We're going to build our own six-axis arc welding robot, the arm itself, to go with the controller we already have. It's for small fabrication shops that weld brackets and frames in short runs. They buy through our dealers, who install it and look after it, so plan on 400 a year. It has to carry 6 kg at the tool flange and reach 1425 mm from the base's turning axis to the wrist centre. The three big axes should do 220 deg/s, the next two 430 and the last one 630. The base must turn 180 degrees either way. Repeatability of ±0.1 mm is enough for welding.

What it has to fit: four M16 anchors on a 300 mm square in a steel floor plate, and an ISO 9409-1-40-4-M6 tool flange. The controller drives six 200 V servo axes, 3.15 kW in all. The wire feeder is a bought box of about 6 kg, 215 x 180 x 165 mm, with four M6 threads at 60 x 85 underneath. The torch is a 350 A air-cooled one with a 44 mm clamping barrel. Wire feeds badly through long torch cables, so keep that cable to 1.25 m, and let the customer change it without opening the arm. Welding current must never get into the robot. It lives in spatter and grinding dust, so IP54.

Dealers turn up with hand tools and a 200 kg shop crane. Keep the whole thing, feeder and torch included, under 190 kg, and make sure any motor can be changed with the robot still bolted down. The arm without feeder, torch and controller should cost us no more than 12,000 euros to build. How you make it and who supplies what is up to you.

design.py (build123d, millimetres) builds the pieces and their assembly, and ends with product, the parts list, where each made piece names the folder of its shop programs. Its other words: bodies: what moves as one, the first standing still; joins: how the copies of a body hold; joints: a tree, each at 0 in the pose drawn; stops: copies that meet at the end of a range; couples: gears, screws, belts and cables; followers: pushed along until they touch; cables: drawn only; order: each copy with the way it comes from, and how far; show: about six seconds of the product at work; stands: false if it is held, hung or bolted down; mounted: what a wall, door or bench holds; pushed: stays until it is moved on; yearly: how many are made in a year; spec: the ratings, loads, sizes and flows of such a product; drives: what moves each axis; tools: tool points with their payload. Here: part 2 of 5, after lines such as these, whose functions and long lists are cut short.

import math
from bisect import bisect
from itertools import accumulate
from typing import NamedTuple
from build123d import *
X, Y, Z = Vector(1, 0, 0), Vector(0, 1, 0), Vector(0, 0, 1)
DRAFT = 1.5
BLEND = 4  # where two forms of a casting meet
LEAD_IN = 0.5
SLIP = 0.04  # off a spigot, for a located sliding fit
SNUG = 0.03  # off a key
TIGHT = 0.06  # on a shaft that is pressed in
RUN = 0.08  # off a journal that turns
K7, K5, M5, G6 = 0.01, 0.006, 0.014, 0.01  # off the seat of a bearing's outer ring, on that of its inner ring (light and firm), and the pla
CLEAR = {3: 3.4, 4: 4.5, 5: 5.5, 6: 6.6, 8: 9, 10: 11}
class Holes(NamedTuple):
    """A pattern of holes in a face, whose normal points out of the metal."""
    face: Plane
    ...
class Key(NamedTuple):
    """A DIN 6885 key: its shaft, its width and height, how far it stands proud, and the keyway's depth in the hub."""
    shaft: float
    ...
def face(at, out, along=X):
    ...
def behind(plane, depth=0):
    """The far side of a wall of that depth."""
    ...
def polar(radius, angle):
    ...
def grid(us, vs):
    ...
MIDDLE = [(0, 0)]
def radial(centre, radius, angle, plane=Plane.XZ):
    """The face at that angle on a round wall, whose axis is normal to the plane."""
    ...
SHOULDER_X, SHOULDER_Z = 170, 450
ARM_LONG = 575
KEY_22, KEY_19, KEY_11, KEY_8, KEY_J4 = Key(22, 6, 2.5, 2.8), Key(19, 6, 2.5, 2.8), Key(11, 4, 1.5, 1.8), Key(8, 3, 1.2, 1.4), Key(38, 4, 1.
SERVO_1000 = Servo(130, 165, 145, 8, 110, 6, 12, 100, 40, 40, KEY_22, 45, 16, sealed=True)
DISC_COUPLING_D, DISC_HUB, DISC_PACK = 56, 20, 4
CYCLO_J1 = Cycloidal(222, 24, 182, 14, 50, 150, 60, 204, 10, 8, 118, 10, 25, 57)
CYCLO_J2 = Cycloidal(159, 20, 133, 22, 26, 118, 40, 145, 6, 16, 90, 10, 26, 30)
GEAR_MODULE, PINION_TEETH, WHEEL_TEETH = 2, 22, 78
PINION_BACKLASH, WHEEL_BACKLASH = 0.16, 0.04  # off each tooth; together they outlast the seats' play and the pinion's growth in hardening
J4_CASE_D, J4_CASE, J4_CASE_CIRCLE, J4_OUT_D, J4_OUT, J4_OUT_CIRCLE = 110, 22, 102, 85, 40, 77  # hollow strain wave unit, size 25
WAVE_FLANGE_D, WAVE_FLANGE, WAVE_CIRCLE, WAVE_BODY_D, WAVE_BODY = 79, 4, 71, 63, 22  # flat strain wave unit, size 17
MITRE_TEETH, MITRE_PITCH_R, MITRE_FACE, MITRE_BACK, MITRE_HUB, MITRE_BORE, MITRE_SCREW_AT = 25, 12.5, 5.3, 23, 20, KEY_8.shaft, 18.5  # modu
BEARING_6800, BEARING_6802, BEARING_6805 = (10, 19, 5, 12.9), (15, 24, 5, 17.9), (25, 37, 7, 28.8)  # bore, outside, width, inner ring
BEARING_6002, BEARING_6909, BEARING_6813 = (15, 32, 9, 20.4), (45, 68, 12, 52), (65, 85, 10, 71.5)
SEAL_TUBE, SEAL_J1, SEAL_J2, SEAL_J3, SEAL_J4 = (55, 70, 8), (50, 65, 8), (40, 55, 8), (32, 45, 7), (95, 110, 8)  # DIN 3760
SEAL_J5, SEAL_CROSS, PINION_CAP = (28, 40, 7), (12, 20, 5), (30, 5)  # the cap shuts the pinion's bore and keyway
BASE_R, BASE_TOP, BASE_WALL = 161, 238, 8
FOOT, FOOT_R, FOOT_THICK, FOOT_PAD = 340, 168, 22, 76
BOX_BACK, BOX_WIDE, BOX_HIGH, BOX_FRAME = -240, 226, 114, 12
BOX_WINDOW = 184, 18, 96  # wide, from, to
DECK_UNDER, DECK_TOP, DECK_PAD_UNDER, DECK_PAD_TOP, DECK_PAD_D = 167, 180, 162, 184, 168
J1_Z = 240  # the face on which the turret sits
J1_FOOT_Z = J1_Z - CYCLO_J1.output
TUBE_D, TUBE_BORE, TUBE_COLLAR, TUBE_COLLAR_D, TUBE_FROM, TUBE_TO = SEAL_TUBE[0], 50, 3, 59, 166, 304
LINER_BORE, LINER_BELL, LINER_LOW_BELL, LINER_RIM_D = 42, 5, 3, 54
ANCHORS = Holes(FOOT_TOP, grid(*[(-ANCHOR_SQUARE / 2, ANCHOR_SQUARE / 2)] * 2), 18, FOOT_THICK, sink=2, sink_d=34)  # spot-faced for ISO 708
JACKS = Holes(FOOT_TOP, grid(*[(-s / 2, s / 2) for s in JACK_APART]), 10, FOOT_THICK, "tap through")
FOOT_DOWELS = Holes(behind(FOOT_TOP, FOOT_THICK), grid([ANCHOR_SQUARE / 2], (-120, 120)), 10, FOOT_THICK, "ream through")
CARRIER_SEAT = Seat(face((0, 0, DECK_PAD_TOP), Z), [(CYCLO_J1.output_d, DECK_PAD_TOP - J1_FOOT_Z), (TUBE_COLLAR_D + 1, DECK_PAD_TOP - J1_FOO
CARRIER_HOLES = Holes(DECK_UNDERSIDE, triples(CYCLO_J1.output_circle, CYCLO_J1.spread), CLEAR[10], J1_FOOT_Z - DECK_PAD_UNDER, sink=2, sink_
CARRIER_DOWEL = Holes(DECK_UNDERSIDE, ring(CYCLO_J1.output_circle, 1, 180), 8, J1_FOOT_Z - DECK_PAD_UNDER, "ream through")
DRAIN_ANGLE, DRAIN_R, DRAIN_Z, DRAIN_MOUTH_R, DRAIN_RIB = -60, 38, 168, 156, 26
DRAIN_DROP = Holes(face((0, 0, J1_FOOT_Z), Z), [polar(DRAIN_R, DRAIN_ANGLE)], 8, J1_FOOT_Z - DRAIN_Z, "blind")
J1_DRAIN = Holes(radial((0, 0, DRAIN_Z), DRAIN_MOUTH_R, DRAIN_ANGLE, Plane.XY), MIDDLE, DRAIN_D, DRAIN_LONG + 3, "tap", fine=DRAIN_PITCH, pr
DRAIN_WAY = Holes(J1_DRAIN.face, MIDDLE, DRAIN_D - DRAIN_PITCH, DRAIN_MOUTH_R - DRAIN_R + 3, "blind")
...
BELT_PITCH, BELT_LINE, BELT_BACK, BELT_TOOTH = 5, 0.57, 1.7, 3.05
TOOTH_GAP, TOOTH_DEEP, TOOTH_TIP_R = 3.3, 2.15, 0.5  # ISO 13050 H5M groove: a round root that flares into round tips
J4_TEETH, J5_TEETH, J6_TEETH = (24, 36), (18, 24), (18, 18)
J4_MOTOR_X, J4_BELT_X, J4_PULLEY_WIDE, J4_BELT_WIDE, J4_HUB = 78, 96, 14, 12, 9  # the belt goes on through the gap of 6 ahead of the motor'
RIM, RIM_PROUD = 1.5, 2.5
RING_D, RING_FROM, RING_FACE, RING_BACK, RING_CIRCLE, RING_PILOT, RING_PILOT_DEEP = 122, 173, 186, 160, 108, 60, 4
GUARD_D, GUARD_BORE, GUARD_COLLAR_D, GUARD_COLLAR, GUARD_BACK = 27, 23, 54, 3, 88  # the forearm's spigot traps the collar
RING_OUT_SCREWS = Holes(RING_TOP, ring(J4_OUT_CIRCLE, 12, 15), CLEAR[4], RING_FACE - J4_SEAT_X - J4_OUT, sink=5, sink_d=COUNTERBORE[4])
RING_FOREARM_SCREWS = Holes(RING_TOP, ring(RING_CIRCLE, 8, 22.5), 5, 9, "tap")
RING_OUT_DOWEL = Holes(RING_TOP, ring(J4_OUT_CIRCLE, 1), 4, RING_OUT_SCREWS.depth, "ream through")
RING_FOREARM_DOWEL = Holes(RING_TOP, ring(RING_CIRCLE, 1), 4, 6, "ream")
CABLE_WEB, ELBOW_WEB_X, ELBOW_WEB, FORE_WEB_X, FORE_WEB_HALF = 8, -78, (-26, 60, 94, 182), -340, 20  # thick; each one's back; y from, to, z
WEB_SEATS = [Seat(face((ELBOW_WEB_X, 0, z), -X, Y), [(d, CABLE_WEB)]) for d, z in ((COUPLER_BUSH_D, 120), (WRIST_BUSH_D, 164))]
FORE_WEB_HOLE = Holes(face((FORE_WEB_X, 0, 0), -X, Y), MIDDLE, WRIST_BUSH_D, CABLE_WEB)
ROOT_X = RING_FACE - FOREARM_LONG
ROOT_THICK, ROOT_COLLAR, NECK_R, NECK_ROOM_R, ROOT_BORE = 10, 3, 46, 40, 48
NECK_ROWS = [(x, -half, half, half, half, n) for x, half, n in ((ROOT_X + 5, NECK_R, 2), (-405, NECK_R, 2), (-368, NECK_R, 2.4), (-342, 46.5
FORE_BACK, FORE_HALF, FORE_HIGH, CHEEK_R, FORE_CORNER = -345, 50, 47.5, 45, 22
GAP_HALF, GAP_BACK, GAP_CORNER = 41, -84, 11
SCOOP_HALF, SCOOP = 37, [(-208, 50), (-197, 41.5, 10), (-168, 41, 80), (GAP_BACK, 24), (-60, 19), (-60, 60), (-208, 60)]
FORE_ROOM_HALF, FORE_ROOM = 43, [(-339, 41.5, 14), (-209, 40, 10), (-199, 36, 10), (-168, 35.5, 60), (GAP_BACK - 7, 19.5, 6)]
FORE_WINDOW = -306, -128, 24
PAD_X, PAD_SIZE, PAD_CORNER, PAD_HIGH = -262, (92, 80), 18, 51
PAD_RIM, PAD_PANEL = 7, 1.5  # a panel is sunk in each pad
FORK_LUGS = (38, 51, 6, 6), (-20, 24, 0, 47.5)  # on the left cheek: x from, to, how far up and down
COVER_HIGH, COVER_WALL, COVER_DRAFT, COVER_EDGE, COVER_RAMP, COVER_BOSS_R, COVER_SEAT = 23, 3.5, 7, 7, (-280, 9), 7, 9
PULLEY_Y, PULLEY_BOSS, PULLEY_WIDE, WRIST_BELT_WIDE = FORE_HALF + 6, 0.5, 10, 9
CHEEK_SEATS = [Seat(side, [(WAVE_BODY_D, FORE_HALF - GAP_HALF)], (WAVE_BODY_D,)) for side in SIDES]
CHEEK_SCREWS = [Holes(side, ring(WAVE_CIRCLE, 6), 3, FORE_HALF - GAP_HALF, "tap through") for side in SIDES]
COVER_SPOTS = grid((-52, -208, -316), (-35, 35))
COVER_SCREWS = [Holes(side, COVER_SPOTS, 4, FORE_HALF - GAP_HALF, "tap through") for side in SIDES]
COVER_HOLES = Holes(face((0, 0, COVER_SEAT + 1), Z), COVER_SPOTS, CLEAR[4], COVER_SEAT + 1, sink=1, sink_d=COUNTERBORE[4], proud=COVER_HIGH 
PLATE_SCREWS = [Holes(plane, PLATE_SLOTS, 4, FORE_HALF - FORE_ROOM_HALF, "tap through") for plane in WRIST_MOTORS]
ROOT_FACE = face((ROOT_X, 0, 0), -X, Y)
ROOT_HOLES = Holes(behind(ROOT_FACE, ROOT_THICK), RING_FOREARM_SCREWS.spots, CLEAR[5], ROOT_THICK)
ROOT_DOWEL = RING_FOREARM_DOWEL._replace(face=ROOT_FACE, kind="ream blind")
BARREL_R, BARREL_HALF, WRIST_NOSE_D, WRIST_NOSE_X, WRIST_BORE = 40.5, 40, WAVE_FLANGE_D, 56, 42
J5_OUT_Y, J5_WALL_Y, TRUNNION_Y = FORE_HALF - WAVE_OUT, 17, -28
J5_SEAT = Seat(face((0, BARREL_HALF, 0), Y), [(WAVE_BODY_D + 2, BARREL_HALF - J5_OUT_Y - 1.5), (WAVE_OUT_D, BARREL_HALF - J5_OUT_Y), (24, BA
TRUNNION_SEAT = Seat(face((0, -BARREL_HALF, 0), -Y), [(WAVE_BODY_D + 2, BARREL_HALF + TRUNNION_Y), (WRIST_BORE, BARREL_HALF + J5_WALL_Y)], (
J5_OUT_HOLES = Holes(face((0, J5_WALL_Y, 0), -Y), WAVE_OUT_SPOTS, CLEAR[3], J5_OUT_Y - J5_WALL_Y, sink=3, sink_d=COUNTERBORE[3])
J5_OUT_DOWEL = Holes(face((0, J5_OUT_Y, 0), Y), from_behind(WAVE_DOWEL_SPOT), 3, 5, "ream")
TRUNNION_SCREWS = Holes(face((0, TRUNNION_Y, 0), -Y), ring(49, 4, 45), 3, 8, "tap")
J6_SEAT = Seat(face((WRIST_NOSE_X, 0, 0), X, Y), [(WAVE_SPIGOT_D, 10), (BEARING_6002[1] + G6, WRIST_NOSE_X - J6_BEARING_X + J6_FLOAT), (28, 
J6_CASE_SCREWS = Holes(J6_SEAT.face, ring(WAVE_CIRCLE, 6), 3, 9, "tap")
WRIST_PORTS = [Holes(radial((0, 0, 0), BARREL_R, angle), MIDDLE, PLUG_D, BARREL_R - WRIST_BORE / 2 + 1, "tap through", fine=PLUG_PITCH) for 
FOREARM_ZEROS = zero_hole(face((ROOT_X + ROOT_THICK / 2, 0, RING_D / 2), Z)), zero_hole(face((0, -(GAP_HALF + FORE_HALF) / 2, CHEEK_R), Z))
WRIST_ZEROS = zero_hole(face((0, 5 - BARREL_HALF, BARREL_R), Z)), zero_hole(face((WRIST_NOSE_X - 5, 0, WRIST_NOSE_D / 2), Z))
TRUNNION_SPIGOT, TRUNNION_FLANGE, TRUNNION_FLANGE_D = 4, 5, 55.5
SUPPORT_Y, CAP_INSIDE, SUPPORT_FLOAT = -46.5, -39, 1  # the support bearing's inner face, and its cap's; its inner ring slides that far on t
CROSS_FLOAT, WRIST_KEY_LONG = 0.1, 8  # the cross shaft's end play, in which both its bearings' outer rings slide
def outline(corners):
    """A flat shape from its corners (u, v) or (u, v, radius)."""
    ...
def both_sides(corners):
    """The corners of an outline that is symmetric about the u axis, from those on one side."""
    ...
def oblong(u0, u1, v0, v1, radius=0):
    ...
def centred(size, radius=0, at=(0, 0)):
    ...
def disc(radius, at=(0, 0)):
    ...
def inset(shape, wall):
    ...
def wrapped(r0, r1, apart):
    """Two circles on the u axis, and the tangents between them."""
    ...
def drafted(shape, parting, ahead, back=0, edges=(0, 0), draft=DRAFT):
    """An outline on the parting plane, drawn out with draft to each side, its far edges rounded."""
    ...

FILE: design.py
def sideways(shape, left, right, edges=(0, 0), draft=DRAFT):
    """The same for a side view (x, z) that is parted on the robot's middle plane."""
    return drafted(shape, Plane.XZ, right, left, edges[::-1], draft)


def prism(shape, plane, start, end):
    return Solid.extrude(plane.offset(start) * shape, plane.z_dir * (end - start))


def broken(profile):
    """A turned outline (r, z) in which (r, z, c) is a corner with a chamfer."""
    points = []
    for k, (r, z, *chamfer_size) in enumerate(profile):
        for other in (profile[k - 1], profile[(k + 1) % len(profile)]) if chamfer_size else ():
            step = (Vector(*other[:2]) - Vector(r, z)).normalized() * chamfer_size[0]
            points.append((r + step.X, z + step.Y))
        if not chamfer_size:
            points.append((r, z))
    return points


def half_section(profile):
    return Plane.XZ * outline(broken(profile))


def turned(profile, plane=Plane.XY):
    return plane * Solid.revolve(half_section(profile), 360, Axis.Z)


def rod(d, plane, start, end):
    return Solid.make_cylinder(d / 2, abs(end - start), plane.offset(min(start, end)))


def blend(shape, radius=BLEND):
    """Adds a form to the casting that is being built, with a fillet where it meets the rest."""
    add(shape)
    fillet(edges(Select.NEW), radius)


def drilled_depth(holes):
    """How deep the drill's full diameter goes."""
    if holes.kind == "tap":
        return holes.depth + 2 * holes.pitch
    return holes.depth + {"ream": 1, "blind": 0, "ream blind": 0}.get(holes.kind, 0.5)


def drill_size(holes):
    if "tap" in holes.kind:
        return round(holes.d - holes.pitch + 0.01, 1)
    return holes.d - (0.1 if holes.d < 5 else 0.2 if holes.d < 13 else 0.5) if "ream" in holes.kind else holes.d


def drill(*patterns):
    """Cuts patterns of holes in the piece that is being built."""
    for holes in patterns:
        r, core, top = holes.d / 2, drill_size(holes) / 2, holes.proud
        mouth = [(holes.sink_d / 2, top), (holes.sink_d / 2, -holes.sink), (r, -holes.sink)] if holes.sink else [(r, top)]
        if "through" in holes.kind:
            end = [(r, -drilled_depth(holes)), (0, -drilled_depth(holes))]
        else:
            point_angle = 118 if "blind" in holes.kind else 140
            end = [(r, -holes.depth), (core, -holes.depth), (core, -drilled_depth(holes)), (0, -drilled_depth(holes) - core / math.tan(math.radians(point_angle / 2)))]
        with Locations(*holes.places):
            add(turned(list(dict.fromkeys([(0, top), *mouth, *end]))), mode=Mode.SUBTRACT)


def bore(*seats):
    """Cuts stepped bores, with a lead-in at each fit."""
    for seat in seats:
        profile, top = [(0, 0)], 0
        for d, depth in seat.steps:
            profile += [(d / 2 + LEAD_IN, -top), (d / 2, -top - LEAD_IN)] if d in seat.fits else [(d / 2, -top)]
            profile.append((d / 2, -depth))
            top = depth
        add(turned([*profile, (0, -top)], seat.face), mode=Mode.SUBTRACT)


def section(x, y0, y1, z0, z1, n):
    """A rounded outline across X, widest on z = 0, from where both halves lean in by the draft. n: 2 is an ellipse, 6 nearly square."""
    y, half, edges = (y0 + y1) / 2, (y1 - y0) / 2, []
    for high in (z1, z0):
        lean = math.tan(math.radians(DRAFT)) * abs(high)
        turns = [k * math.pi / 400 for k in range(401)]
        rise = [abs(math.sin(t)) ** (2 / n) if 0 < k < 400 else 0 for k, t in enumerate(turns)]
        fine = [Vector(x, y + (half - lean * r) * math.copysign(abs(math.cos(t)) ** (2 / n), math.cos(t)), high * r) for t, r in zip(turns, rise)]
        run = [0, *accumulate((b - a).length for a, b in zip(fine, fine[1:]))]
        spots = [(bisect(run, s := run[-1] * k / 12) - 1, s) for k in range(1, 12)]
        points = [fine[0], *(fine[i] + (fine[i + 1] - fine[i]) * ((s - run[i]) / (run[i + 1] - run[i])) for i, s in spots), fine[-1]]
        ways = [Vector(0, -lean, way * high).normalized() * (run[-1] / 12) for way in (1, -1)]
        edges.append(Edge.make_spline(points, ways, parameters=list(range(13)), scale=False))
    return Wire(edges)


def even(rows, count):
    """Rows at even steps, on curves that pass through the given ones and never overshoot them."""
    steps = [math.hypot(b[0] - a[0], max(abs(v - u) for u, v in zip(a[1:5], b[1:5]))) for a, b in zip(rows, rows[1:])]
    rates = [[(v - u) / h for u, v in zip(a, b)] for a, b, h in zip(rows, rows[1:], steps)]
    slopes = [rates[0], *([2 * p * q / (p + q) if p * q > 0 else 0 for p, q in zip(a, b)] for a, b in zip(rates, rates[1:])), rates[-1]]
    out = []
    for i in range(count):
        s, k = i * sum(steps) / (count - 1), 0
        while k < len(steps) - 1 and s > steps[k]:
            s, k = s - steps[k], k + 1
        t, h = s / steps[k], steps[k]
        out.append([(1 + 2 * t) * (1 - t) ** 2 * a + t * (1 - t) ** 2 * h * p + t * t * (3 - 2 * t) * b + t * t * (t - 1) * h * q for a, b, p, q in zip(rows[k], rows[k + 1], slopes[k], slopes[k + 1])])
    return out


def flowing(rows, parting=Plane.XZ, count=24):
    """A smooth body along X through rows (x, under, top, left, right, fullness), lofted over count sections."""
    return Solid.make_loft([parting * section(x, under, top, -left, right, n) for x, under, top, left, right, n in even(rows, count)])


def bent_edge(start, legs, thick, radius):
    """The edge of a bent strip. Its upper face starts at start and runs along legs (length, heading), corner to corner."""
    upper = [Vector(*start)]
    for length, heading in legs:
        upper.append(upper[-1] + Vector(*polar(length, heading)))
    headings = [legs[0][1], *(heading for _, heading in legs), legs[-1][1]]
    turns = [b - a for a, b in zip(headings, headings[1:])]
    lower = [p + Vector(*polar(thick / math.cos(math.radians(turn / 2)), a + turn / 2 - 90)) for p, a, turn in zip(upper, headings, turns)]
    corners = [(p.X, p.Y, radius + thick * (turn < 0)) if turn else (p.X, p.Y) for p, turn in zip(upper, turns)]
    corners += [(p.X, p.Y, radius + thick * (turn > 0)) if turn else (p.X, p.Y) for p, turn in zip(lower, turns)][::-1]
    return outline(corners)


def spur(teeth, backlash):
    """Involute teeth of 20 degrees, the first on the u axis."""
    pitch_r, pressure = GEAR_MODULE * teeth / 2, math.radians(20)
    base_r, tip_r, root_r = pitch_r * math.cos(pressure), pitch_r + GEAR_MODULE, pitch_r - 1.25 * GEAR_MODULE
    involute = lambda a: math.tan(a) - a
    half = lambda r: math.degrees((math.pi * GEAR_MODULE / 2 - backlash) / (2 * pitch_r) + involute(pressure) - involute(math.acos(min(base_r / r, 1))))
    radii = [root_r + (tip_r - root_r) * k / 6 for k in range(7)]
    edges = []
    for k in range(teeth):
        at, step = 360 * k / teeth, 360 / teeth
        edges += [Edge.make_spline([Vector(*polar(r, at - half(r))) for r in radii]),
                  Edge.make_three_point_arc(*(polar(tip_r, at + side * half(tip_r)) for side in (-1, 0, 1))),
                  Edge.make_spline([Vector(*polar(r, at + half(r))) for r in radii[::-1]]),
                  Edge.make_three_point_arc(*(polar(root_r, a) for a in (at + half(root_r), at + step / 2, at + step - half(root_r))))]
    return Face(Wire(edges))


def keyway(key, start, end):
    add(prism(oblong(0, key.keyway, -key.wide / 2, key.wide / 2), Plane.XY, start, end), mode=Mode.SUBTRACT)


def fitted_key(key, start, end):
    """The key that a bought shaft comes with."""
    add(prism(oblong(key.top - key.wide, key.top, (SLIP - key.wide) / 2, (key.wide - SLIP) / 2), Plane.XY, start, end))


def key_face(key, middle):
    """The floor of a keyseat in a shaft along Z."""
    return face((key.top - key.wide, 0, middle), X, Z)


def keyseat(key, middle, long):
    with BuildSketch(key_face(key, middle)) as seat:
        SlotOverall(long, key.wide)
    return Solid.extrude(seat.sketch.face(), X * key.wide)


def cross_hole(size, outside_r, bore_r, z):
    """A set screw's thread, from the outside of a hub to its bore."""
    return Holes(face((outside_r, 0, z), X, Y), MIDDLE, size, outside_r - bore_r + 0.5, "tap through")


# ================================================================ castings
def foot_outlines():
    """The round foot, its four pads, and the connector box."""
    pads = [centred((FOOT_PAD, FOOT_PAD), 16, at) for at in grid(*[((FOOT_PAD - FOOT) / 2, (FOOT - FOOT_PAD) / 2)] * 2)]
    return disc(FOOT_R), *pads, oblong(BOX_BACK - 20, -80, -BOX_WIDE / 2, BOX_WIDE / 2)


def base_skin():
    *foot, box = foot_outlines()
    top_r = BASE_R - BASE_TOP * math.tan(math.radians(DRAFT))
    with BuildPart() as skin:
        add([drafted(shape, Plane.XY, FOOT_THICK) for shape in foot])
        revolve(Plane.XZ * outline([(0, 0), (BASE_R + 5, 0), (BASE_R + 5, FOOT_THICK), (BASE_R - 0.5, FOOT_THICK, 4), (top_r, BASE_TOP, 2), (top_r - BASE_WALL, BASE_TOP, 2), (top_r - BASE_WALL - 2, DECK_TOP, 6),
                                    (DECK_PAD_D / 2 + 2, DECK_TOP, 3), (DECK_PAD_D / 2, DECK_PAD_TOP), (0, DECK_PAD_TOP)]), Axis.Z)
        blend(drafted(box, Plane.XY, BOX_HIGH, edges=(6, 0)), BLEND - 1)
        anvil = prism(outline(ANVIL), Plane.XY, ANVIL_Z - ANVIL_HIGH / 2, ANVIL_Z + ANVIL_HIGH / 2)
        add([anvil, anvil.mirror(Plane.XZ), rod(PIVOT_BOSS_D, DOG_FACE, 0, -BASE_WALL)])
    return skin.part


def base_room():
    with BuildPart() as room:
        revolve(Plane.XZ * outline([(0, 0), (BASE_R - BASE_WALL - 6, 0), (BASE_R - BASE_WALL - 6, FOOT_THICK), (BASE_R - BASE_WALL - 1, FOOT_THICK + 12), (BASE_R - BASE_WALL - 4.5, DECK_UNDER, 8),
                                    (CYCLO_J1.output_d / 2 - 2, DECK_UNDER), (CYCLO_J1.output_d / 2 - 3, DECK_PAD_UNDER), (0, DECK_PAD_UNDER)]), Axis.Z)
        extrude(BOX_FACE * oblong(-BOX_WINDOW[0] / 2, BOX_WINDOW[0] / 2, *BOX_WINDOW[1:], 8), BOX_BACK + 60)
        extrude(BOX_FACE.offset(-BOX_FRAME - 2) * oblong(-BOX_WIDE / 2 + 11, BOX_WIDE / 2 - 11, BASE_WALL + 2, BOX_HIGH - BASE_WALL, 12), BOX_BACK + 100)
        extrude(J1_DRAIN.face * centred((DRAIN_RIB, DRAIN_RIB), 10), TUBE_COLLAR_D / 2 - DRAIN_MOUTH_R, mode=Mode.SUBTRACT)
        extrude(oblong(*EARTH_BOSS[:4], 3), EARTH_BOSS[4], mode=Mode.SUBTRACT)
        band_r, band_z = BASE_R - BASE_WALL - 4 - ANVIL_BAND, ANVIL_Z - ANVIL_HIGH / 2
        band = turned([(BASE_R, band_z - 2 * ANVIL_BAND), (BASE_R, DECK_TOP), (band_r, DECK_TOP), (band_r, band_z)]) & prism(oblong(ANVIL[0][0] / 2, BASE_R, -BASE_R, BASE_R), Plane.XY, 0, DECK_TOP)
        add([band, rod(PIVOT_BOSS_D, DOG_FACE, 0, -PIVOT_SHANK[1])], mode=Mode.SUBTRACT)
    return room.part


def make_base():
    with BuildPart() as base:
        add(base_skin())
        split(bisect_by=BOX_FACE, keep=Keep.BOTTOM)
        add(base_room(), mode=Mode.SUBTRACT)
        bore(CARRIER_SEAT)
        drill(ANCHORS, JACKS, FOOT_DOWELS, CARRIER_HOLES, CARRIER_DOWEL, DRAIN_WAY, J1_DRAIN, DRAIN_DROP, BOX_SCREWS, BASE_EARTH, DOG_PIVOT, *J1_STOPS, BASE_ZERO)
    return base.part


SHOULDER = face((SHOULDER_X, 0, SHOULDER_Z), Y)


def drum(left=DRUM_LEFT, right=DRUM_RIGHT):
    lean = math.tan(math.radians(DRUM_DRAFT))
    return turned([(0, right), (DRUM_R + lean * right, right), (DRUM_R, 0), (DRUM_R - lean * left, left), (0, left)], SHOULDER)


def turret_upper(wall=0):
    """Pedestal, neck, hood and trunk above the deck; with wall, the room for the harness inside them."""
    with BuildPart() as pedestal:
        loft([Plane.XY.offset(z) * disc(r - wall, (x, 0)) for z, x, r in PEDESTAL])
        left, right = (oblong(back + wall, 260, 270, LEDGE_Z - wall, 16 - wall) for back in (LEDGE_BACK, NECK_BACK - 4))
        add(sideways(left, 160, 0) + sideways(right, 0, 160), mode=Mode.INTERSECT)
        add(turned([(0, DRUM_LEFT - 2 - wall), (DRUM_R + 3 + wall, DRUM_LEFT - 2 - wall), (DRUM_R + 8 + wall, 180), (0, 180)], SHOULDER), mode=Mode.SUBTRACT)  # room for the J2 reducer
    forms = (NECK, NECK_LEFT, NECK_RIGHT, 4), (HOOD, HOOD_LEFT, HOOD_RIGHT, 8), (TRUNK, TRUNK_LEFT, TRUNK_RIGHT, 4)
    return [pedestal.part, *(sideways(inset(outline(side), wall), left - wall, right - wall, (0, 0) if wall else (edge, edge)) for side, left, right, edge in forms)]


def motor_pad(top):
    """The J1 motor's pad, which draws out sideways."""
    return sideways(oblong(J1_MOTOR_AT.X - J1_PAD, J1_MOTOR_AT.X + J1_PAD, J1_PAD_UNDER, top, 6), 0, J1_PAD_OUT, draft=DRUM_DRAFT)


def skirt_lugs(under=J1_Z):
    """The lug for the J1 stop pin, and the horn for J2's front buffer."""
    root = Vector(HORN_AT) + HORN_OUT * HORN_AT[1] * HORN_DRAFT
    foot, top = (root + HORN_UP * up for up in ((under - root.Z) / HORN_UP.Z, HORN_FACE))
    horn = outline([(HORN_ROOT[0], under), (foot.X, under), (top.X, top.Z, 3), HORN_ROOT])
    return [sideways(oblong(STOP_LUG_BACK, -SEAT_RING_R, under, SKIRT_STEP + 6), STOP_LUG_HALF, STOP_LUG_HALF), sideways(horn, HORN_LEFT, 0, draft=DRUM_DRAFT)]


def turret_skin():
    pedestal, neck, hood, trunk = turret_upper()
    with BuildPart() as back:
        add(hood)
        blend(trunk)
    with BuildPart() as skin:
        add(neck)
        blend(drum(), 2 * BLEND)
        blend(back.part)
        add(pedestal)
        revolve(Plane.XZ * outline([(0, J1_Z), (SKIRT_R, J1_Z), (SKIRT_R, SKIRT_STEP, 3), (SKIRT_UPPER_R, SKIRT_STEP + 2), (SKIRT_UPPER_R, SKIRT_TOP, 3), (0, SKIRT_TOP + SKIRT_CROWN)]), Axis.Z)
        add(sideways(outline(SHELF), SHELF_LEFT, SHELF_RIGHT))
        add([motor_pad(J1_MOTOR_Z + 6), *(lug & prism(centred((500, 500)), Plane.XY, J1_Z, SKIRT_TOP) for lug in skirt_lugs(J1_Z - 6))])
        add(drafted(centred(HATCH_SIZE, 8), HATCH_FACE.offset(TRUNK_LEFT - HATCH_Y - 2), HATCH_Y - TRUNK_LEFT + 2))
    return skin.part


def turret_rooms(stock=0):
    floor = J1_Z - 2 * stock
    with BuildPart() as harness:
        for form in turret_upper(TURRET_WALL):
            add(form)
        split(bisect_by=Plane.XY.offset(TRUNK_FLOOR), keep=Keep.TOP)
        add([rod(2 * DRUM_R - 4, SHOULDER, -200, 200), prism(oblong(*NECK_SOLID), Plane.XZ, -200, 200), rod(BUFFER_BOSS[0], BUFFER_POCKET.face, 0, -BUFFER_BOSS[1]), rod(BUFFER_LEG, BUFFER_POCKET.face, 0, -100)], mode=Mode.SUBTRACT)
        extrude(HATCH_FACE * centred(HATCH_WINDOW, 10), -20)
        dry = outline([(0, J2_WALL_Y), (DRUM_ROOM_R, J2_WALL_Y, 8), (DRUM_ROOM_R, J2_WEB_FROM, 8), (J2_BOSS_R, J2_WEB_FROM, 5), (J2_BOSS_R, J2_BOSS_Y, 5), (0, J2_BOSS_Y)])
        add(SHOULDER * Solid.revolve(Plane.XZ * dry, 360, Axis.Z))
        extrude(radial((SHOULDER_X, -DRUM_WINDOW[0] / 2, SHOULDER_Z), DRUM_R, 235) * centred(DRUM_WINDOW, 12), -20)
    with BuildPart() as under:
        revolve(Plane.XZ * outline([(SEAT_RING_R, floor), (SKIRT_R - TURRET_WALL, floor), (SKIRT_R - TURRET_WALL, GEAR_ROOM_TOP + 6, 10), (SEAT_RING_R, GEAR_ROOM_TOP + 6, 8)]), Axis.Z)
        add(prism(centred((2 * J1_PAD + 6, 160), 10, (J1_MOTOR_AT.X, J1_MOTOR_AT.Y)), Plane.XY, J1_PAD_UNDER + 6, SKIRT_TOP), mode=Mode.SUBTRACT)
        add(rod(2 * PINION_BOSS_R, J1_MOTOR_SEAT.face, 0, -80) + prism(centred((30, 60), at=(J1_MOTOR_AT.X, -140)), Plane.XY, floor, SKIRT_TOP), mode=Mode.SUBTRACT)
        rib = prism(oblong(0, SKIRT_R, -STOP_RIB / 2, STOP_RIB / 2), Plane.XY, J1_Z + 3, SKIRT_TOP)
        add([*(rib.rotate(Axis.Z, angle) for angle in HORN_RIBS), *(rib.rotate(Axis.Z, 180).translate(Y * side * (STOP_LUG_HALF - STOP_RIB / 2)) for side in (1, -1))], mode=Mode.SUBTRACT)
        revolve(Plane.XZ * outline([(0, floor), (GEAR_ROOM_R, floor), (GEAR_ROOM_R, GEAR_ROOM_TOP, 3), (CENTRE_BOSS_R + 2, GEAR_ROOM_TOP, 3), (CENTRE_BOSS_R, CENTRE_BEARING_Z), (0, CENTRE_BEARING_Z)]), Axis.Z)
    gears = rod(CYCLO_J2.pilot - 6, SHOULDER, J2_WEB_TO, DRUM_LEFT)
    motor = turned([(0, DRUM_RIGHT), (DRUM_ROOM_R + 0.5, DRUM_RIGHT), (DRUM_ROOM_R + 2, J2_MOTOR_Y + 3), (J2_PAD_R + 0.5, J2_MOTOR_Y + 3), (J2_PAD_R, J2_MOTOR_Y - stock), (0, J2_MOTOR_Y - stock)], SHOULDER)
    return [harness.part, under.part, gears, motor]

def make_turret():
    with BuildPart() as turret:
        add(turret_skin())
        add(turret_rooms(), mode=Mode.SUBTRACT)
        add(prism(oblong(J1_MOTOR_AT.X - J1_PAD - 1, J1_MOTOR_AT.X + J1_PAD + 1, -J1_PAD_OUT - 1, -J1_PAD_IN), Plane.XY, J1_MOTOR_Z, J1_MOTOR_Z + 10), mode=Mode.SUBTRACT)
        bore(J1_SEAT, TUBE_SEAT, J1_MOTOR_SEAT, J2_SEAT, J2_WEB_SEAT, J2_MOTOR_SEAT, BUFFER_POCKET, STOP_PIN_SEAT)
        drill(J1_CASE_SCREWS, J1_MOTOR_SCREWS, J2_CASE_SCREWS, J2_MOTOR_SCREWS, HATCH_SCREWS, TURRET_GLANDS)
        drill(J1_FILL, J2_KEY_HOLE, J2_FILL, J2_VENT, NECK_EYES, DECK_EYES, SHELF_HOLE, J2_STOP, J2_FRONT_STOP, CLIP_SCREW, *TURRET_ZEROS)
    return turret.part


ARM_PLAN = face((0, ARM_PARTING, 0), Y, Z)  # along the arm, across it


def beam_half(z):
    return BEAM_HALF[0] + (BEAM_HALF[1] - BEAM_HALF[0]) * z / ARM_LONG


def on_ears(along, ahead, radius, y):
    """A rectangle in the arm's plan at each J3 buffer: along its seat, and ahead of it."""
    return [face((seat.origin.X, y, seat.origin.Z), Y, seat.x_dir) * oblong(*along, *sorted(side * a for a in ahead), radius) for seat in EAR_SEATS for side in [Y.cross(seat.x_dir).dot(seat.z_dir)]]


def notches():
    return on_ears((EAR_SEAT[0], EAR_SEAT[1] + NOTCH_CORNER + 3), (0, NOTCH_HIGH), NOTCH_CORNER, EAR_Y[0])


def lower_arm_skin():
    with BuildSketch() as plan:
        Polygon((0, -BEAM_HALF[0]), (ARM_LONG, -BEAM_HALF[1]), (ARM_LONG, BEAM_HALF[1]), (0, BEAM_HALF[0]), align=None)
        Circle(HUB_R[0])
        with Locations((ARM_LONG, 0)):
            Circle(HUB_R[1])
        fillet([v for v in plan.vertices() if 10 < v.X < 100], 220)
        fillet([v for v in plan.vertices() if ARM_LONG - 60 < v.X < ARM_LONG - 10], 70)
    with BuildPart() as arm:
        add(drafted(plan.face(), ARM_PLAN, BEAM_FACE + 5 - ARM_PARTING, ARM_PARTING - LUG_Y + 5, draft=ARM_SIDE_DRAFT))
        add(prism(outline(ARM_CROWN), Plane.YZ, -80, 80), mode=Mode.INTERSECT)
        crown = [f for f in arm.faces() if f.normal_at().Y > 0.9]
        fillet([e for f in crown for e in f.edges() if sum(e in g.edges() for g in crown) == 1], ARM_EDGE)
        add(drafted(oblong(ARM_LONG, ARM_LONG + HUB_R[1] + RIDGE_HIGH, -RIDGE_WIDE / 2, RIDGE_WIDE / 2, 4), ARM_PLAN, HUB_FACE - ARM_PARTING - 1, ARM_PARTING - BEAM_INSIDE[0], (2, 0)))
        add(prism(outline(ARM_SIDE), Plane.YZ, -100, 100), mode=Mode.INTERSECT)
        for ear in on_ears((-EAR_SEAT[1], EAR_SEAT[1]), (-EAR_THICK, EAR_STOCK), 3, ARM_PARTING):
            add(drafted(ARM_PLAN.to_local_coords(ear), ARM_PLAN, EAR_Y[1] - 2 - ARM_PARTING, ARM_PARTING - EAR_Y[0]))
        ramps = outline([(HUB_FLOOR, DUCT_ENDS[0]), (HUB_FACE, DUCT_ENDS[0]), (DUCT_Y, DUCT_FROM), (DUCT_Y, DUCT_TO), (HUB_FACE, DUCT_ENDS[1]), (HUB_FLOOR, DUCT_ENDS[1])])
        add(drafted(oblong(DUCT_ENDS[0] - 9, DUCT_ENDS[1] + 9, -DUCT_HALF, DUCT_HALF), ARM_PLAN.offset(HUB_FACE - ARM_PARTING - 4), 60) & prism(ramps, Plane.YZ, -80, 80))
        floor = ARM_PLAN.offset(HUB_FLOOR - ARM_PARTING)
        for recess in (wrapped(RECESS_R[0], RECESS_TIP[1], RECESS_TIP[0]), disc(RECESS_R[1], (ARM_LONG, 0))):
            add(drafted(inset(recess, -3), behind(floor.offset(57)), 57, edges=(2, 0), draft=3), mode=Mode.SUBTRACT)
        add(drafted(oblong(RECESS_TIP[0] - 30, GROOVE_TO, -GROOVE_HALF - 2, GROOVE_HALF + 2, 16), face((0, GROOVE_Y + 57, 0), -Y, Z), 57, edges=(6, 0), draft=2), mode=Mode.SUBTRACT)
    return arm.part


def arm_room():
    """The inside of the beam, which reaches up beside the harness's groove, and the core's prints."""
    start, end = ARM_ROOM
    plan = outline(both_sides([(start, beam_half(start) - ARM_WALL, 36), (end, beam_half(end) - ARM_WALL, 24)]))
    side = outline([(BEAM_INSIDE[0] + ARM_WALL + 1, start - 10), (BEAM_INSIDE[1] + ARM_WALL, ARM_SIDE[5][1]), (BEAM_INSIDE[1] + ARM_WALL, end + 10), (GROOVE_Y - ARM_WALL, end + 10), (GROOVE_Y - ARM_WALL, DUCT_TO + 20),
                    (BEAM_FACE - ARM_WALL, DUCT_TO - 20), (BEAM_FACE - ARM_WALL, DUCT_FROM + 20), (HUB_FLOOR - ARM_WALL, DUCT_FROM - 30), (HUB_FLOOR - ARM_WALL, start - 10)])
    with BuildPart() as room:
        add(drafted(plan, ARM_PLAN, BEAM_FACE - ARM_PARTING, ARM_PARTING - BEAM_INSIDE[0], draft=ARM_SIDE_DRAFT))
        add(prism(side, Plane.YZ, -80, 80), mode=Mode.INTERSECT)
        add(prism(oblong(-GROOVE_HALF - ARM_WALL - 1, GROOVE_HALF + ARM_WALL + 1, GROOVE_Y - ARM_WALL - 1, DUCT_Y, 10), Plane.XY, 0, ARM_LONG), mode=Mode.SUBTRACT)
        add([drafted(disc(CORE_HOLE_D / 2), face((0, ARM_PARTING, z), -Y), CORE_PRINT) for z in CORE_HOLES])
    return room.part


def make_lower_arm():
    with BuildPart() as arm:
        add(lower_arm_skin())
        add(arm_room(), mode=Mode.SUBTRACT)
        add([Solid.extrude(notch, Y * (EAR_Y[1] - EAR_Y[0])) for notch in notches()], mode=Mode.SUBTRACT)
        bore(*ARM_SEATS)
        drill(*HUB_SCREWS, *HUB_DOWELS, *HUB_DRAINS, LID_SCREWS, *J3_STOPS, *ARM_ZEROS)
    return arm.part


ELBOW_AXIS = face((0, 0, 0), Y)


def elbow_bosses():
    """Round bosses on the elbow's sides: the machined face, the radius at the root, and the root's depth under that face."""
    return [(J3_SEAT.face, J3_BOSS_R, 45), (J3_MOTOR_SEAT.face, J3_PAD_R, 8), (PORT.face, PORT_BOSS_R, 14)]


def elbow_skin():
    with BuildSketch() as web:
        Circle(WEB_R)
        tangents = [polar(WEB_R, math.degrees(math.atan2(v, u) + side * math.acos(WEB_R / math.hypot(u, v)))) for (u, v), side in ((WEB_CORNERS[0], -1), (WEB_CORNERS[-1], 1))]
        Polygon(tangents[0], *WEB_CORNERS, tangents[1], align=None)
        fillet([v for v in web.vertices() if v.Y > WEB_R], 12)
    with BuildPart() as skin:
        add(flowing(ELBOW_ROWS, count=ELBOW_SECTIONS))
        blend(sideways(web.face(), WEB_LEFT, WEB_RIGHT, (4, 6)))
        *bosses, port = (drafted(disc(radius), plane.offset(-root), root) for plane, radius, root in elbow_bosses())
        for boss in bosses:
            blend(boss, BLEND - 1)
        add(port)
        add(drafted(oblong(*J3_LUG_FOOT[:2], -J3_LUG_FOOT[2], J3_LUG_FOOT[2], 24), J3_LUG_ROOT, J3_FOOT_TOP - J3_LUG_ROOT.origin.Y, draft=J3_FOOT_DRAFT))
        add(drafted(oblong(*J3_LUG[:2], -J3_LUG[2], J3_LUG[2], 7), J3_LUG_ROOT, J3_LUG_TOP - J3_LUG_ROOT.origin.Y, edges=(2, 0)))
    return skin.part


def elbow_rooms():
    with BuildPart() as room:
        add(flowing(ELBOW_ROOM))
        add(prism(outline(WEB_ROOM), Plane.XZ, -WEB_LEFT + 8, WEB_RIGHT - 7) - rod(2 * J3_RING_R, ELBOW_AXIS, -90, 90))
        extrude(TOP_FACE.offset(10) * oblong(*TOP_OPENING, 9), -40)
        extrude(BACK_FACE * centred(BACK_OPENING, 20), -20)
        extrude(Plane.YZ.offset(ELBOW_WEB_X) * oblong(*ELBOW_WEB, 20), CABLE_WEB, mode=Mode.SUBTRACT)
    sump = rod(2 * J3_SUMP_R, ELBOW_AXIS, 0, J3_SUMP_WIDE) & prism(oblong(-WEB_R, WEB_R, -WEB_R, J3_SUMP_TOP), Plane.XZ, -J3_SUMP_WIDE, 0)
    return [room.part, sump + rod(2 * J3_ROOM_R, ELBOW_AXIS, 0, J3_SEAT_Y)]


def make_elbow_housing():
    with BuildPart() as elbow:
        add(elbow_skin())
        split(bisect_by=TOP_FACE, keep=Keep.BOTTOM)
        add(elbow_rooms(), mode=Mode.SUBTRACT)
        extrude(TOP_FACE * oblong(*LEDGE_POCKET, 7), -LEDGE_DEEP, mode=Mode.SUBTRACT)
        bore(J3_SEAT, J3_MOTOR_SEAT, J4_SEAT, PORT, *WEB_SEATS)
        drill(J3_CASE_SCREWS, J3_MOTOR_SCREWS, J4_CASE_SCREWS, J3_FILL, J3_VENT, PORT_SCREWS, TOP_SCREWS, BRACKET_SCREWS, BACK_SCREWS, AIR_PORT, ELBOW_GLANDS, *ELBOW_ZEROS)
    return elbow.part


FORE_AXIS = face((0, 0, 0), X, Y)


def forearm_side(less=0):
    """The forearm's outline from the side: round about J5, a little higher toward the back."""
    with BuildSketch() as side:
        add(wrapped(CHEEK_R - less, FORE_HIGH - less, -FORE_BACK).rotate(Axis.Z, 180))
        split(bisect_by=Plane.YZ.offset(FORE_BACK + less + 1), keep=Keep.TOP)
        fillet(side.vertices().group_by(Axis.X)[0], FORE_CORNER - less)
    return side.face()


def forearm_skin():
    with BuildPart() as skin:
        extrude(Plane.XZ * forearm_side(), FORE_HALF, both=True)
        blend(drafted(centred(PAD_SIZE, PAD_CORNER, (PAD_X, 0)), Plane.XY, PAD_HIGH, PAD_HIGH, (2, 2)), 1.5)
        blend(flowing(NECK_ROWS, Plane.XY))
        panel = drafted(inset(centred(PAD_SIZE, PAD_CORNER, (PAD_X, 0)), PAD_RIM), face((0, 0, PAD_HIGH), -Z), PAD_PANEL, draft=30)
        add([panel, panel.mirror(Plane.XY)], mode=Mode.SUBTRACT)
        add([drafted(oblong(start, end, GAP_HALF - 2, FORE_HALF - 0.5), Plane.XY, up, down) for start, end, up, down in FORK_LUGS])
        add([rod(RING_D, ROOT_FACE, 0, -ROOT_THICK), rod(2 * (NECK_R + ROOT_COLLAR), ROOT_FACE, 0, -ROOT_THICK - ROOT_COLLAR)])
        scoop = prism(outline(SCOOP), Plane.XZ, -50, 50) & drafted(oblong(-230, -40, -SCOOP_HALF - 2, SCOOP_HALF + 2), face((0, 0, 62), -Z), 50, draft=3)
        add([scoop, scoop.mirror(Plane.XY)], mode=Mode.SUBTRACT)
    return skin.part


def forearm_room():
    with BuildPart() as room:
        extrude(Plane.XZ * outline(both_sides(FORE_ROOM)), FORE_ROOM_HALF, both=True)
        add(turned([(0, ROOT_X - 10), (ROOT_BORE / 2, ROOT_X - 10), (ROOT_BORE / 2, ROOT_X + ROOT_THICK), (NECK_ROOM_R - 0.5, ROOT_X + ROOT_THICK + 4), (NECK_ROOM_R - 0.5, FORE_BACK + 30), (0, FORE_BACK + 30)], FORE_AXIS))
        extrude(Plane.XZ * oblong(*FORE_WINDOW[:2], -FORE_WINDOW[2], FORE_WINDOW[2], 5), FORE_HALF + 10, both=True)
        extrude(oblong(FORE_WEB_X, FORE_WEB_X + CABLE_WEB, -FORE_WEB_HALF, FORE_WEB_HALF, 3), FORE_HIGH, both=True, mode=Mode.SUBTRACT)
    return room.part


def fork_gap():
    return oblong(GAP_BACK, CHEEK_R + 2 * GAP_CORNER, -GAP_HALF, GAP_HALF, GAP_CORNER)


def make_forearm():
    with BuildPart() as forearm:
        add(forearm_skin())
        spigot_r = (RING_PILOT - SLIP) / 2
        add(turned([(0, 0), (spigot_r, 0), (spigot_r, RING_PILOT_DEEP - 0.5, LEAD_IN), (0, RING_PILOT_DEEP - 0.5)], ROOT_FACE))
        add(forearm_room(), mode=Mode.SUBTRACT)
        extrude(fork_gap(), FORE_HIGH, both=True, mode=Mode.SUBTRACT)
        bore(*CHEEK_SEATS)
        drill(ROOT_HOLES, ROOT_DOWEL, *CHEEK_SCREWS, *COVER_SCREWS, *PLATE_SCREWS, FORE_WEB_HOLE, *FOREARM_ZEROS)
    return forearm.part


def cover_dish(wall=0):
    """The side cover's outside, or with wall its inside; it ramps down toward the back."""
    high = COVER_HIGH - wall
    with BuildPart() as dish:
        extrude(forearm_side(wall), COVER_HIGH + 2, taper=COVER_DRAFT)
        add(prism(outline([(60, 0), (60, high), (COVER_RAMP[0], high, 120), (FORE_BACK - 5, COVER_RAMP[1] - wall + 2), (FORE_BACK - 5, 0)]), Plane.XZ, -60, 60), mode=Mode.INTERSECT)
        crown = [f for f in dish.faces() if f.normal_at().Z > 0.9]
        fillet([e for f in crown for e in f.edges() if sum(e in g.edges() for g in crown) == 1], COVER_EDGE - wall)
    return dish.part


def cover_room():
    with BuildPart() as room:
        add(cover_dish(COVER_WALL))
        for u, v in COVER_SPOTS:
            boss = wrapped(COVER_BOSS_R + 1, COVER_BOSS_R + 1, 20).rotate(Axis.Z, math.copysign(90, -v)).translate((u, -v))
            add(drafted(boss, face((0, 0, COVER_HIGH), -Z), COVER_HIGH, draft=2.5), mode=Mode.SUBTRACT)
    return room.part


def make_side_cover():
    with BuildPart() as cover:
        add(cover_dish())
        add(cover_room(), mode=Mode.SUBTRACT)
        drill(COVER_HOLES)
    return cover.part


def wrist_skin(stock=0):
    with BuildPart() as skin:
        Cylinder(BARREL_R, 2 * (BARREL_HALF + stock), rotation=(90, 0, 0))
        extrude(FORE_AXIS * disc(WRIST_NOSE_D / 2), WRIST_NOSE_X + stock)
    return skin.part


def make_wrist_body():
    with BuildPart() as wrist:
        add(wrist_skin())
        bore(J5_SEAT, TRUNNION_SEAT, J6_SEAT)
        drill(J5_OUT_HOLES, J5_OUT_DOWEL, TRUNNION_SCREWS, J6_CASE_SCREWS, *WRIST_PORTS, *WRIST_ZEROS)
    return wrist.part


# ================================================================ turned pieces
# Each has its outline (r, z), from the bore at one end, round the outside, to the bore at the other end.
TUBE = [(TUBE_BORE / 2, TUBE_FROM, 0.5), ((TUBE_D + TIGHT) / 2, TUBE_FROM, 0.5), ((TUBE_D + TIGHT) / 2, J1_FOOT_Z - TUBE_COLLAR), (TUBE_COLLAR_D / 2, J1_FOOT_Z - TUBE_COLLAR), (TUBE_COLLAR_D / 2, J1_FOOT_Z),
        (TUBE_D / 2, J1_FOOT_Z), (TUBE_D / 2, TUBE_TO, 1), (TUBE_BORE / 2, TUBE_TO, 0.5)]


def make_cable_tube():
    with BuildPart() as tube:
        revolve(half_section(TUBE), Axis.Z)
    return tube.part


LINER_LONG, LINER_R = TUBE_TO - TUBE_FROM + LINER_BELL, (TUBE_BORE + RUN) / 2
LINER = [(LINER_BORE / 2, -LINER_LONG), (LINER_R, -LINER_LONG, 0.5), (LINER_R, 0), (LINER_RIM_D / 2, 0), (LINER_RIM_D / 2, LINER_BELL, 0.5), (LINER_BORE / 2, LINER_BELL)]


def make_tube_liner():
    """Pressed into the cable tube from above, it hangs on its rim and stands out below, so that the harness touches no steel."""
    with BuildPart() as liner:
        revolve(half_section(LINER), Axis.Z)
        fillet(liner.faces().sort_by(Axis.Z)[-1].inner_wires()[0].edges(), LINER_BELL)
        fillet(liner.faces().sort_by(Axis.Z)[0].inner_wires()[0].edges(), LINER_LOW_BELL)
    return liner.part


PINION_TIP_R = GEAR_MODULE * (PINION_TEETH + 2) / 2
PINION_BORE_R, PINION_KEYED = (SERVO_1000.shaft + 0.02) / 2, PINION_LONG - PINION_CAP[1] - 0.5
PINION = [(PINION_BORE_R, 0, 0.5), (SEAL_J1[0] / 2, 0, 0.5), (SEAL_J1[0] / 2, PINION_HUB, 1), (PINION_NECK_D / 2, PINION_HUB), (PINION_NECK_D / 2, PINION_HUB + PINION_NECK),
          (PINION_TIP_R, PINION_HUB + PINION_NECK), (PINION_TIP_R, PINION_LONG, 0.5), (PINION_CAP[0] / 2, PINION_LONG, 0.5), (PINION_CAP[0] / 2, PINION_KEYED), (PINION_BORE_R, PINION_KEYED, 0.5)]
PINION_SCREW = cross_hole(5, PINION_NECK_D / 2, KEY_22.keyway, PINION_HUB + PINION_NECK / 2)


def make_j1_pinion():
    with BuildPart() as pinion:
        revolve(half_section(PINION), Axis.Z)
        gaps = disc(PINION_TIP_R + 1) - spur(PINION_TEETH, PINION_BACKLASH)
        add(prism(gaps.face(), Plane.XY, PINION_HUB + PINION_NECK, PINION_LONG), mode=Mode.SUBTRACT)
        keyway(KEY_22, 0, PINION_LONG)
        drill(PINION_SCREW)
    return pinion.part


J2_COLLAR = J2_WEB_TO - J2_MOTOR_Y - J2_SHAFT_Z
J2_JOURNAL, J2_JOURNAL_R, SEAL_TRACK = J2_COLLAR - BEARING_6909[2], (BEARING_6909[0] + M5) / 2, 14
J2_STUB_R, J2_SOCKET_R, J2_SOCKET_FLOOR = (KEY_22.shaft - 0.02) / 2, (KEY_22.shaft + 0.02) / 2, J2_SHAFT_LONG - SUN_SOCKET

J2_SHAFT = [(0, 0), (J2_STUB_R, 0, 1), (J2_STUB_R, DISC_HUB + 1), (J2_SHAFT_D / 2, DISC_HUB + 1, 1), (J2_SHAFT_D / 2, J2_JOURNAL - SEAL_TRACK - 12), (SEAL_J2[0] / 2, J2_JOURNAL - SEAL_TRACK), (SEAL_J2[0] / 2, J2_JOURNAL),
            (J2_JOURNAL_R, J2_JOURNAL, 0.5), (J2_JOURNAL_R, J2_COLLAR), (J2_SHAFT_COLLAR_D / 2, J2_COLLAR), (J2_SHAFT_COLLAR_D / 2, J2_SHAFT_LONG, 1), (J2_SOCKET_R, J2_SHAFT_LONG, 0.5),
            (J2_SOCKET_R, J2_SOCKET_FLOOR), (0, J2_SOCKET_FLOOR)]
J2_SHAFT_SCREW = cross_hole(5, J2_SHAFT_COLLAR_D / 2, KEY_22.keyway, J2_SHAFT_SCREW_AT)


def make_j2_input_shaft():
    with BuildPart() as shaft:
        revolve(half_section(J2_SHAFT), Axis.Z)
        add([rod(KEY_22.shaft + SOCKET_RELIEF[0], Plane.XY.offset(J2_SOCKET_FLOOR), 0, SOCKET_RELIEF[1]), keyseat(KEY_22, DISC_HUB / 2, J2_KEY_LONG)], mode=Mode.SUBTRACT)
        keyway(KEY_22, J2_SOCKET_FLOOR + SOCKET_RELIEF[1], J2_SHAFT_LONG)
        drill(J2_SHAFT_SCREW)
    return shaft.part


J3_SOCKET_R, J3_SOCKET_FLOOR = (KEY_19.shaft + 0.02) / 2, J3_SHAFT_LONG - SUN_SOCKET
J3_SHAFT = [(0, J3_MOTOR_SOCKET), (J3_SOCKET_R, J3_MOTOR_SOCKET), (J3_SOCKET_R, 0, 0.5), (SEAL_J3[0] / 2, 0, 1), (SEAL_J3[0] / 2, J3_SHAFT_LONG, 1), (J3_SOCKET_R, J3_SHAFT_LONG, 0.5),
            (J3_SOCKET_R, J3_SOCKET_FLOOR), (0, J3_SOCKET_FLOOR)]
J3_KEYWAYS = (0, J3_MOTOR_SOCKET - SOCKET_RELIEF[1]), (J3_SOCKET_FLOOR + SOCKET_RELIEF[1], J3_SHAFT_LONG)
J3_SHAFT_SCREWS = [cross_hole(4, SEAL_J3[0] / 2, KEY_19.keyway, z) for z in J3_SHAFT_SCREWS_AT]


def make_j3_input_shaft():
    with BuildPart() as shaft:
        revolve(half_section(J3_SHAFT), Axis.Z)
        add([rod(KEY_19.shaft + SOCKET_RELIEF[0], Plane.XY.offset(z), 0, SOCKET_RELIEF[1]) for z in (J3_KEYWAYS[0][1], J3_SOCKET_FLOOR)], mode=Mode.SUBTRACT)
        for start, end in J3_KEYWAYS:
            keyway(KEY_19, start, end)
        drill(*J3_SHAFT_SCREWS)
    return shaft.part


PIVOT_R, PIVOT_JOURNAL = (PIVOT_SHANK[0] + SNUG) / 2, DOG_THICK + 2 * DOG_PLAY
PIVOT = [(0, -PIVOT_SHANK[1]), (PIVOT_R, -PIVOT_SHANK[1], 1), (PIVOT_R, 0), ((PIVOT_D - RUN) / 2, 0, 0.3), ((PIVOT_D - RUN) / 2, PIVOT_JOURNAL), (PIVOT_HEAD[0] / 2, PIVOT_JOURNAL),
         (PIVOT_HEAD[0] / 2, PIVOT_JOURNAL + PIVOT_HEAD[1], 1), (0, PIVOT_JOURNAL + PIVOT_HEAD[1])]


def make_dog_pivot():
    with BuildPart() as pivot:
        revolve(half_section(PIVOT), Axis.Z)
    return pivot.part


STOP_PIN_R, STOP_PIN_ROOT_R = (STOP_PIN_SHANK[0] + TIGHT) / 2, STOP_PIN_TIP / 2 + (STOP_PIN_LONG - 3) * math.tan(math.radians(DOG_SWING))
STOP_PIN = [(0, -STOP_PIN_SHANK[1]), (STOP_PIN_R, -STOP_PIN_SHANK[1], 1), (STOP_PIN_R, 0), (STOP_PIN_ROOT_R, 0), (STOP_PIN_ROOT_R, 3), (STOP_PIN_TIP / 2, STOP_PIN_LONG, 1), (0, STOP_PIN_LONG)]


def make_j1_stop_pin():
    with BuildPart() as pin:
        revolve(half_section(STOP_PIN), Axis.Z)
    return pin.part


RING_LONG, RING_SEAT = RING_FACE - RING_BACK, J4_SEAT_X + J4_OUT - RING_BACK
GUARD_TOP = RING_LONG - RING_PILOT_DEEP
J4_RING = [(J4_OUT_D / 2, 0, 0.5), (SEAL_J4[0] / 2, 0, 1), (SEAL_J4[0] / 2, RING_FROM - RING_BACK), (RING_D / 2, RING_FROM - RING_BACK, 1), (RING_D / 2, RING_LONG, 1), (RING_PILOT / 2, RING_LONG, 0.5),
           (RING_PILOT / 2, GUARD_TOP), (GUARD_COLLAR_D / 2 + 0.5, GUARD_TOP), (GUARD_COLLAR_D / 2 + 0.5, GUARD_TOP - GUARD_COLLAR), (GUARD_D / 2, GUARD_TOP - GUARD_COLLAR, 0.5), (GUARD_D / 2, RING_SEAT), (J4_OUT_D / 2, RING_SEAT)]


def make_j4_output_ring():
    with BuildPart() as output:
        revolve(half_section(J4_RING), Axis.Z)
        drill(RING_OUT_SCREWS, RING_OUT_DOWEL, RING_FOREARM_SCREWS, RING_FOREARM_DOWEL)
    return output.part


GUARD_R = (GUARD_D + TIGHT) / 2
GUARD = [(GUARD_BORE / 2, GUARD_BACK - RING_BACK, 0.5), (GUARD_D / 2 - 0.2, GUARD_BACK - RING_BACK, 0.5), (GUARD_D / 2 - 0.2, RING_SEAT - 1), (GUARD_R, RING_SEAT), (GUARD_R, GUARD_TOP - GUARD_COLLAR),
         (GUARD_COLLAR_D / 2, GUARD_TOP - GUARD_COLLAR), (GUARD_COLLAR_D / 2, GUARD_TOP, 0.5), (GUARD_BORE / 2, GUARD_TOP, 1)]


def make_cable_guard():
    with BuildPart() as guard:
        revolve(half_section(GUARD), Axis.Z)
    return guard.part


class Pulley(NamedTuple):
    """A 5M pulley: hub, rim, teeth and a small boss follow each other along Z. Its key drives it, and a set screw on the key keeps it in place."""
    teeth: int
    key: Key
    wide: float
    hub: float = 0
    hub_d: float = 0
    boss: float = 0
    screw: int = 3

    @property
    def tip_r(self):
        return self.teeth * BELT_PITCH / (2 * math.pi) - BELT_LINE

    @property
    def profile(self):
        r, rim_r, top = (self.key.shaft + 0.02) / 2, self.tip_r + RIM_PROUD, self.hub + RIM + self.wide
        hub = [(self.hub_d / 2, 0, 0.5), (self.hub_d / 2, self.hub)] if self.hub else []
        boss = [(r + 2, top), (r + 2, top + self.boss)] if self.boss else []
        return [(r, 0, 0.3), *hub, (rim_r, self.hub), (rim_r, self.hub + RIM), (self.tip_r, self.hub + RIM), (self.tip_r, top), *boss, (r, top + self.boss, 0.3)]

    @property
    def set_screw(self):
        return cross_hole(self.screw, self.hub_d / 2, self.key.keyway, self.hub / 2) if self.hub else cross_hole(self.screw, self.tip_r, self.key.keyway, RIM + self.wide / 2)


PULLEY_18 = Pulley(J5_TEETH[0], KEY_8, PULLEY_WIDE, boss=PULLEY_BOSS)
PULLEY_24 = Pulley(J5_TEETH[1], KEY_8, PULLEY_WIDE, boss=PULLEY_BOSS)
PULLEY_J4_MOTOR = Pulley(J4_TEETH[0], KEY_11, J4_PULLEY_WIDE, J4_HUB, 26, screw=4)
PULLEY_J4 = Pulley(J4_TEETH[1], KEY_J4, J4_PULLEY_WIDE, J4_HUB, 54, screw=4)


def pulley_teeth(sizes):
    with BuildSketch() as teeth:
        Circle(sizes.tip_r)
        with PolarLocations(sizes.tip_r - TOOTH_DEEP + TOOTH_GAP / 2, sizes.teeth):
            Circle(TOOTH_GAP / 2, mode=Mode.SUBTRACT)
        fillet(teeth.vertices(), TOOTH_TIP_R)
    return teeth.face()


def pulley(sizes):
    with BuildPart() as wheel:
        revolve(half_section(sizes.profile), Axis.Z)
        extrude(Plane.XY.offset(sizes.hub + RIM) * (disc(sizes.tip_r + 1) - pulley_teeth(sizes)).face(), sizes.wide, mode=Mode.SUBTRACT)
        keyway(sizes.key, 0, sizes.profile[-1][1])
        drill(sizes.set_screw)
    return wheel.part


def make_pulley_18():
    return pulley(PULLEY_18)


def make_pulley_24():
    return pulley(PULLEY_24)


def make_j4_motor_pulley():
    return pulley(PULLEY_J4_MOTOR)


def make_j4_pulley():
    return pulley(PULLEY_J4)


# The trunnion, its cap and the cross shaft share one frame: Z runs out from the wrist centre along J5.
TRUNNION_IN, TRUNNION_FACE = -TRUNNION_Y - TRUNNION_SPIGOT, -TRUNNION_Y + TRUNNION_FLANGE
CROSS_BEARING_Z, CROSS_TRACK_Z = PULLEY_Y - BEARING_6800[2], TRUNNION_IN + BEARING_6802[2]
MITRE_SEAT_R, CROSS_SEAT_R, SUPPORT_SEAT_R = (BEARING_6802[1] + G6) / 2, (BEARING_6800[1] + G6) / 2, (BEARING_6805[1] - K7) / 2
MITRE_JOURNAL_R, CROSS_JOURNAL_R, J6_JOURNAL_R, SUPPORT_JOURNAL_R = (BEARING_6802[0] + K5) / 2, (BEARING_6800[0] + K5) / 2, (BEARING_6002[0] + K5) / 2, (BEARING_6805[0] - G6) / 2
CROSS_SEAL_R, CROSS_SEAL_FLOOR, TRUNNION_BORE, SUPPORT_SHOULDER = SEAL_CROSS[1] / 2, CROSS_TRACK_Z + SEAL_CROSS[2] + 1, 16, -SUPPORT_Y - SUPPORT_FLOAT
TRUNNION = [(MITRE_SEAT_R, TRUNNION_IN, 0.3), ((WRIST_BORE - SLIP) / 2, TRUNNION_IN, 0.5), ((WRIST_BORE - SLIP) / 2, -TRUNNION_Y), (TRUNNION_FLANGE_D / 2, -TRUNNION_Y), (TRUNNION_FLANGE_D / 2, TRUNNION_FACE, 0.5),
            (SEAL_J5[0] / 2, TRUNNION_FACE), (SEAL_J5[0] / 2, SUPPORT_SHOULDER, 0.5), (SUPPORT_JOURNAL_R, SUPPORT_SHOULDER), (SUPPORT_JOURNAL_R, PULLEY_Y, 0.5), (CROSS_SEAT_R, PULLEY_Y, 0.3),
            (CROSS_SEAT_R, CROSS_BEARING_Z - CROSS_FLOAT), (TRUNNION_BORE / 2, CROSS_BEARING_Z - CROSS_FLOAT), (TRUNNION_BORE / 2, CROSS_SEAL_FLOOR), (CROSS_SEAL_R, CROSS_SEAL_FLOOR),
            (CROSS_SEAL_R, CROSS_TRACK_Z, 0.3), (MITRE_SEAT_R, CROSS_TRACK_Z)]
TRUNNION_HOLES = Holes(face((0, 0, TRUNNION_FACE), Z), TRUNNION_SCREWS.spots, CLEAR[3], TRUNNION_FLANGE)


def make_trunnion():
    with BuildPart() as trunnion:
        revolve(half_section(TRUNNION), Axis.Z)
        drill(TRUNNION_HOLES)
    return trunnion.part


CAP_FACE, CAP_SHOULDER, CAP_SEAL_FLOOR, CAP_BOSS_R, CAP_BOSS = FORE_HALF + WAVE_FLANGE, -SUPPORT_Y + BEARING_6805[2], -CAP_INSIDE + SEAL_J5[2], 23, PULLEY_Y - 0.5
BEARING_CAP = [(SEAL_J5[1] / 2, -CAP_INSIDE, 0.5), ((WAVE_BODY_D - SLIP) / 2, -CAP_INSIDE, 0.5), ((WAVE_BODY_D - SLIP) / 2, FORE_HALF), (WAVE_FLANGE_D / 2, FORE_HALF), (WAVE_FLANGE_D / 2, CAP_FACE, 0.5),
               (CAP_BOSS_R, CAP_FACE), (CAP_BOSS_R, CAP_BOSS, 0.5), (16.5, CAP_BOSS, 0.5), (16.5, CAP_SHOULDER), (SUPPORT_SEAT_R, CAP_SHOULDER), (SUPPORT_SEAT_R, CAP_SEAL_FLOOR, 0.3), (SEAL_J5[1] / 2, CAP_SEAL_FLOOR)]
CAP_HOLES = Holes(face((0, 0, CAP_FACE), Z), CHEEK_SCREWS[1].spots, CLEAR[3], WAVE_FLANGE)


def make_bearing_cap():
    with BuildPart() as cap:
        revolve(half_section(BEARING_CAP), Axis.Z)
        drill(CAP_HOLES)
    return cap.part


STUB_R = (MITRE_BORE - 0.02) / 2
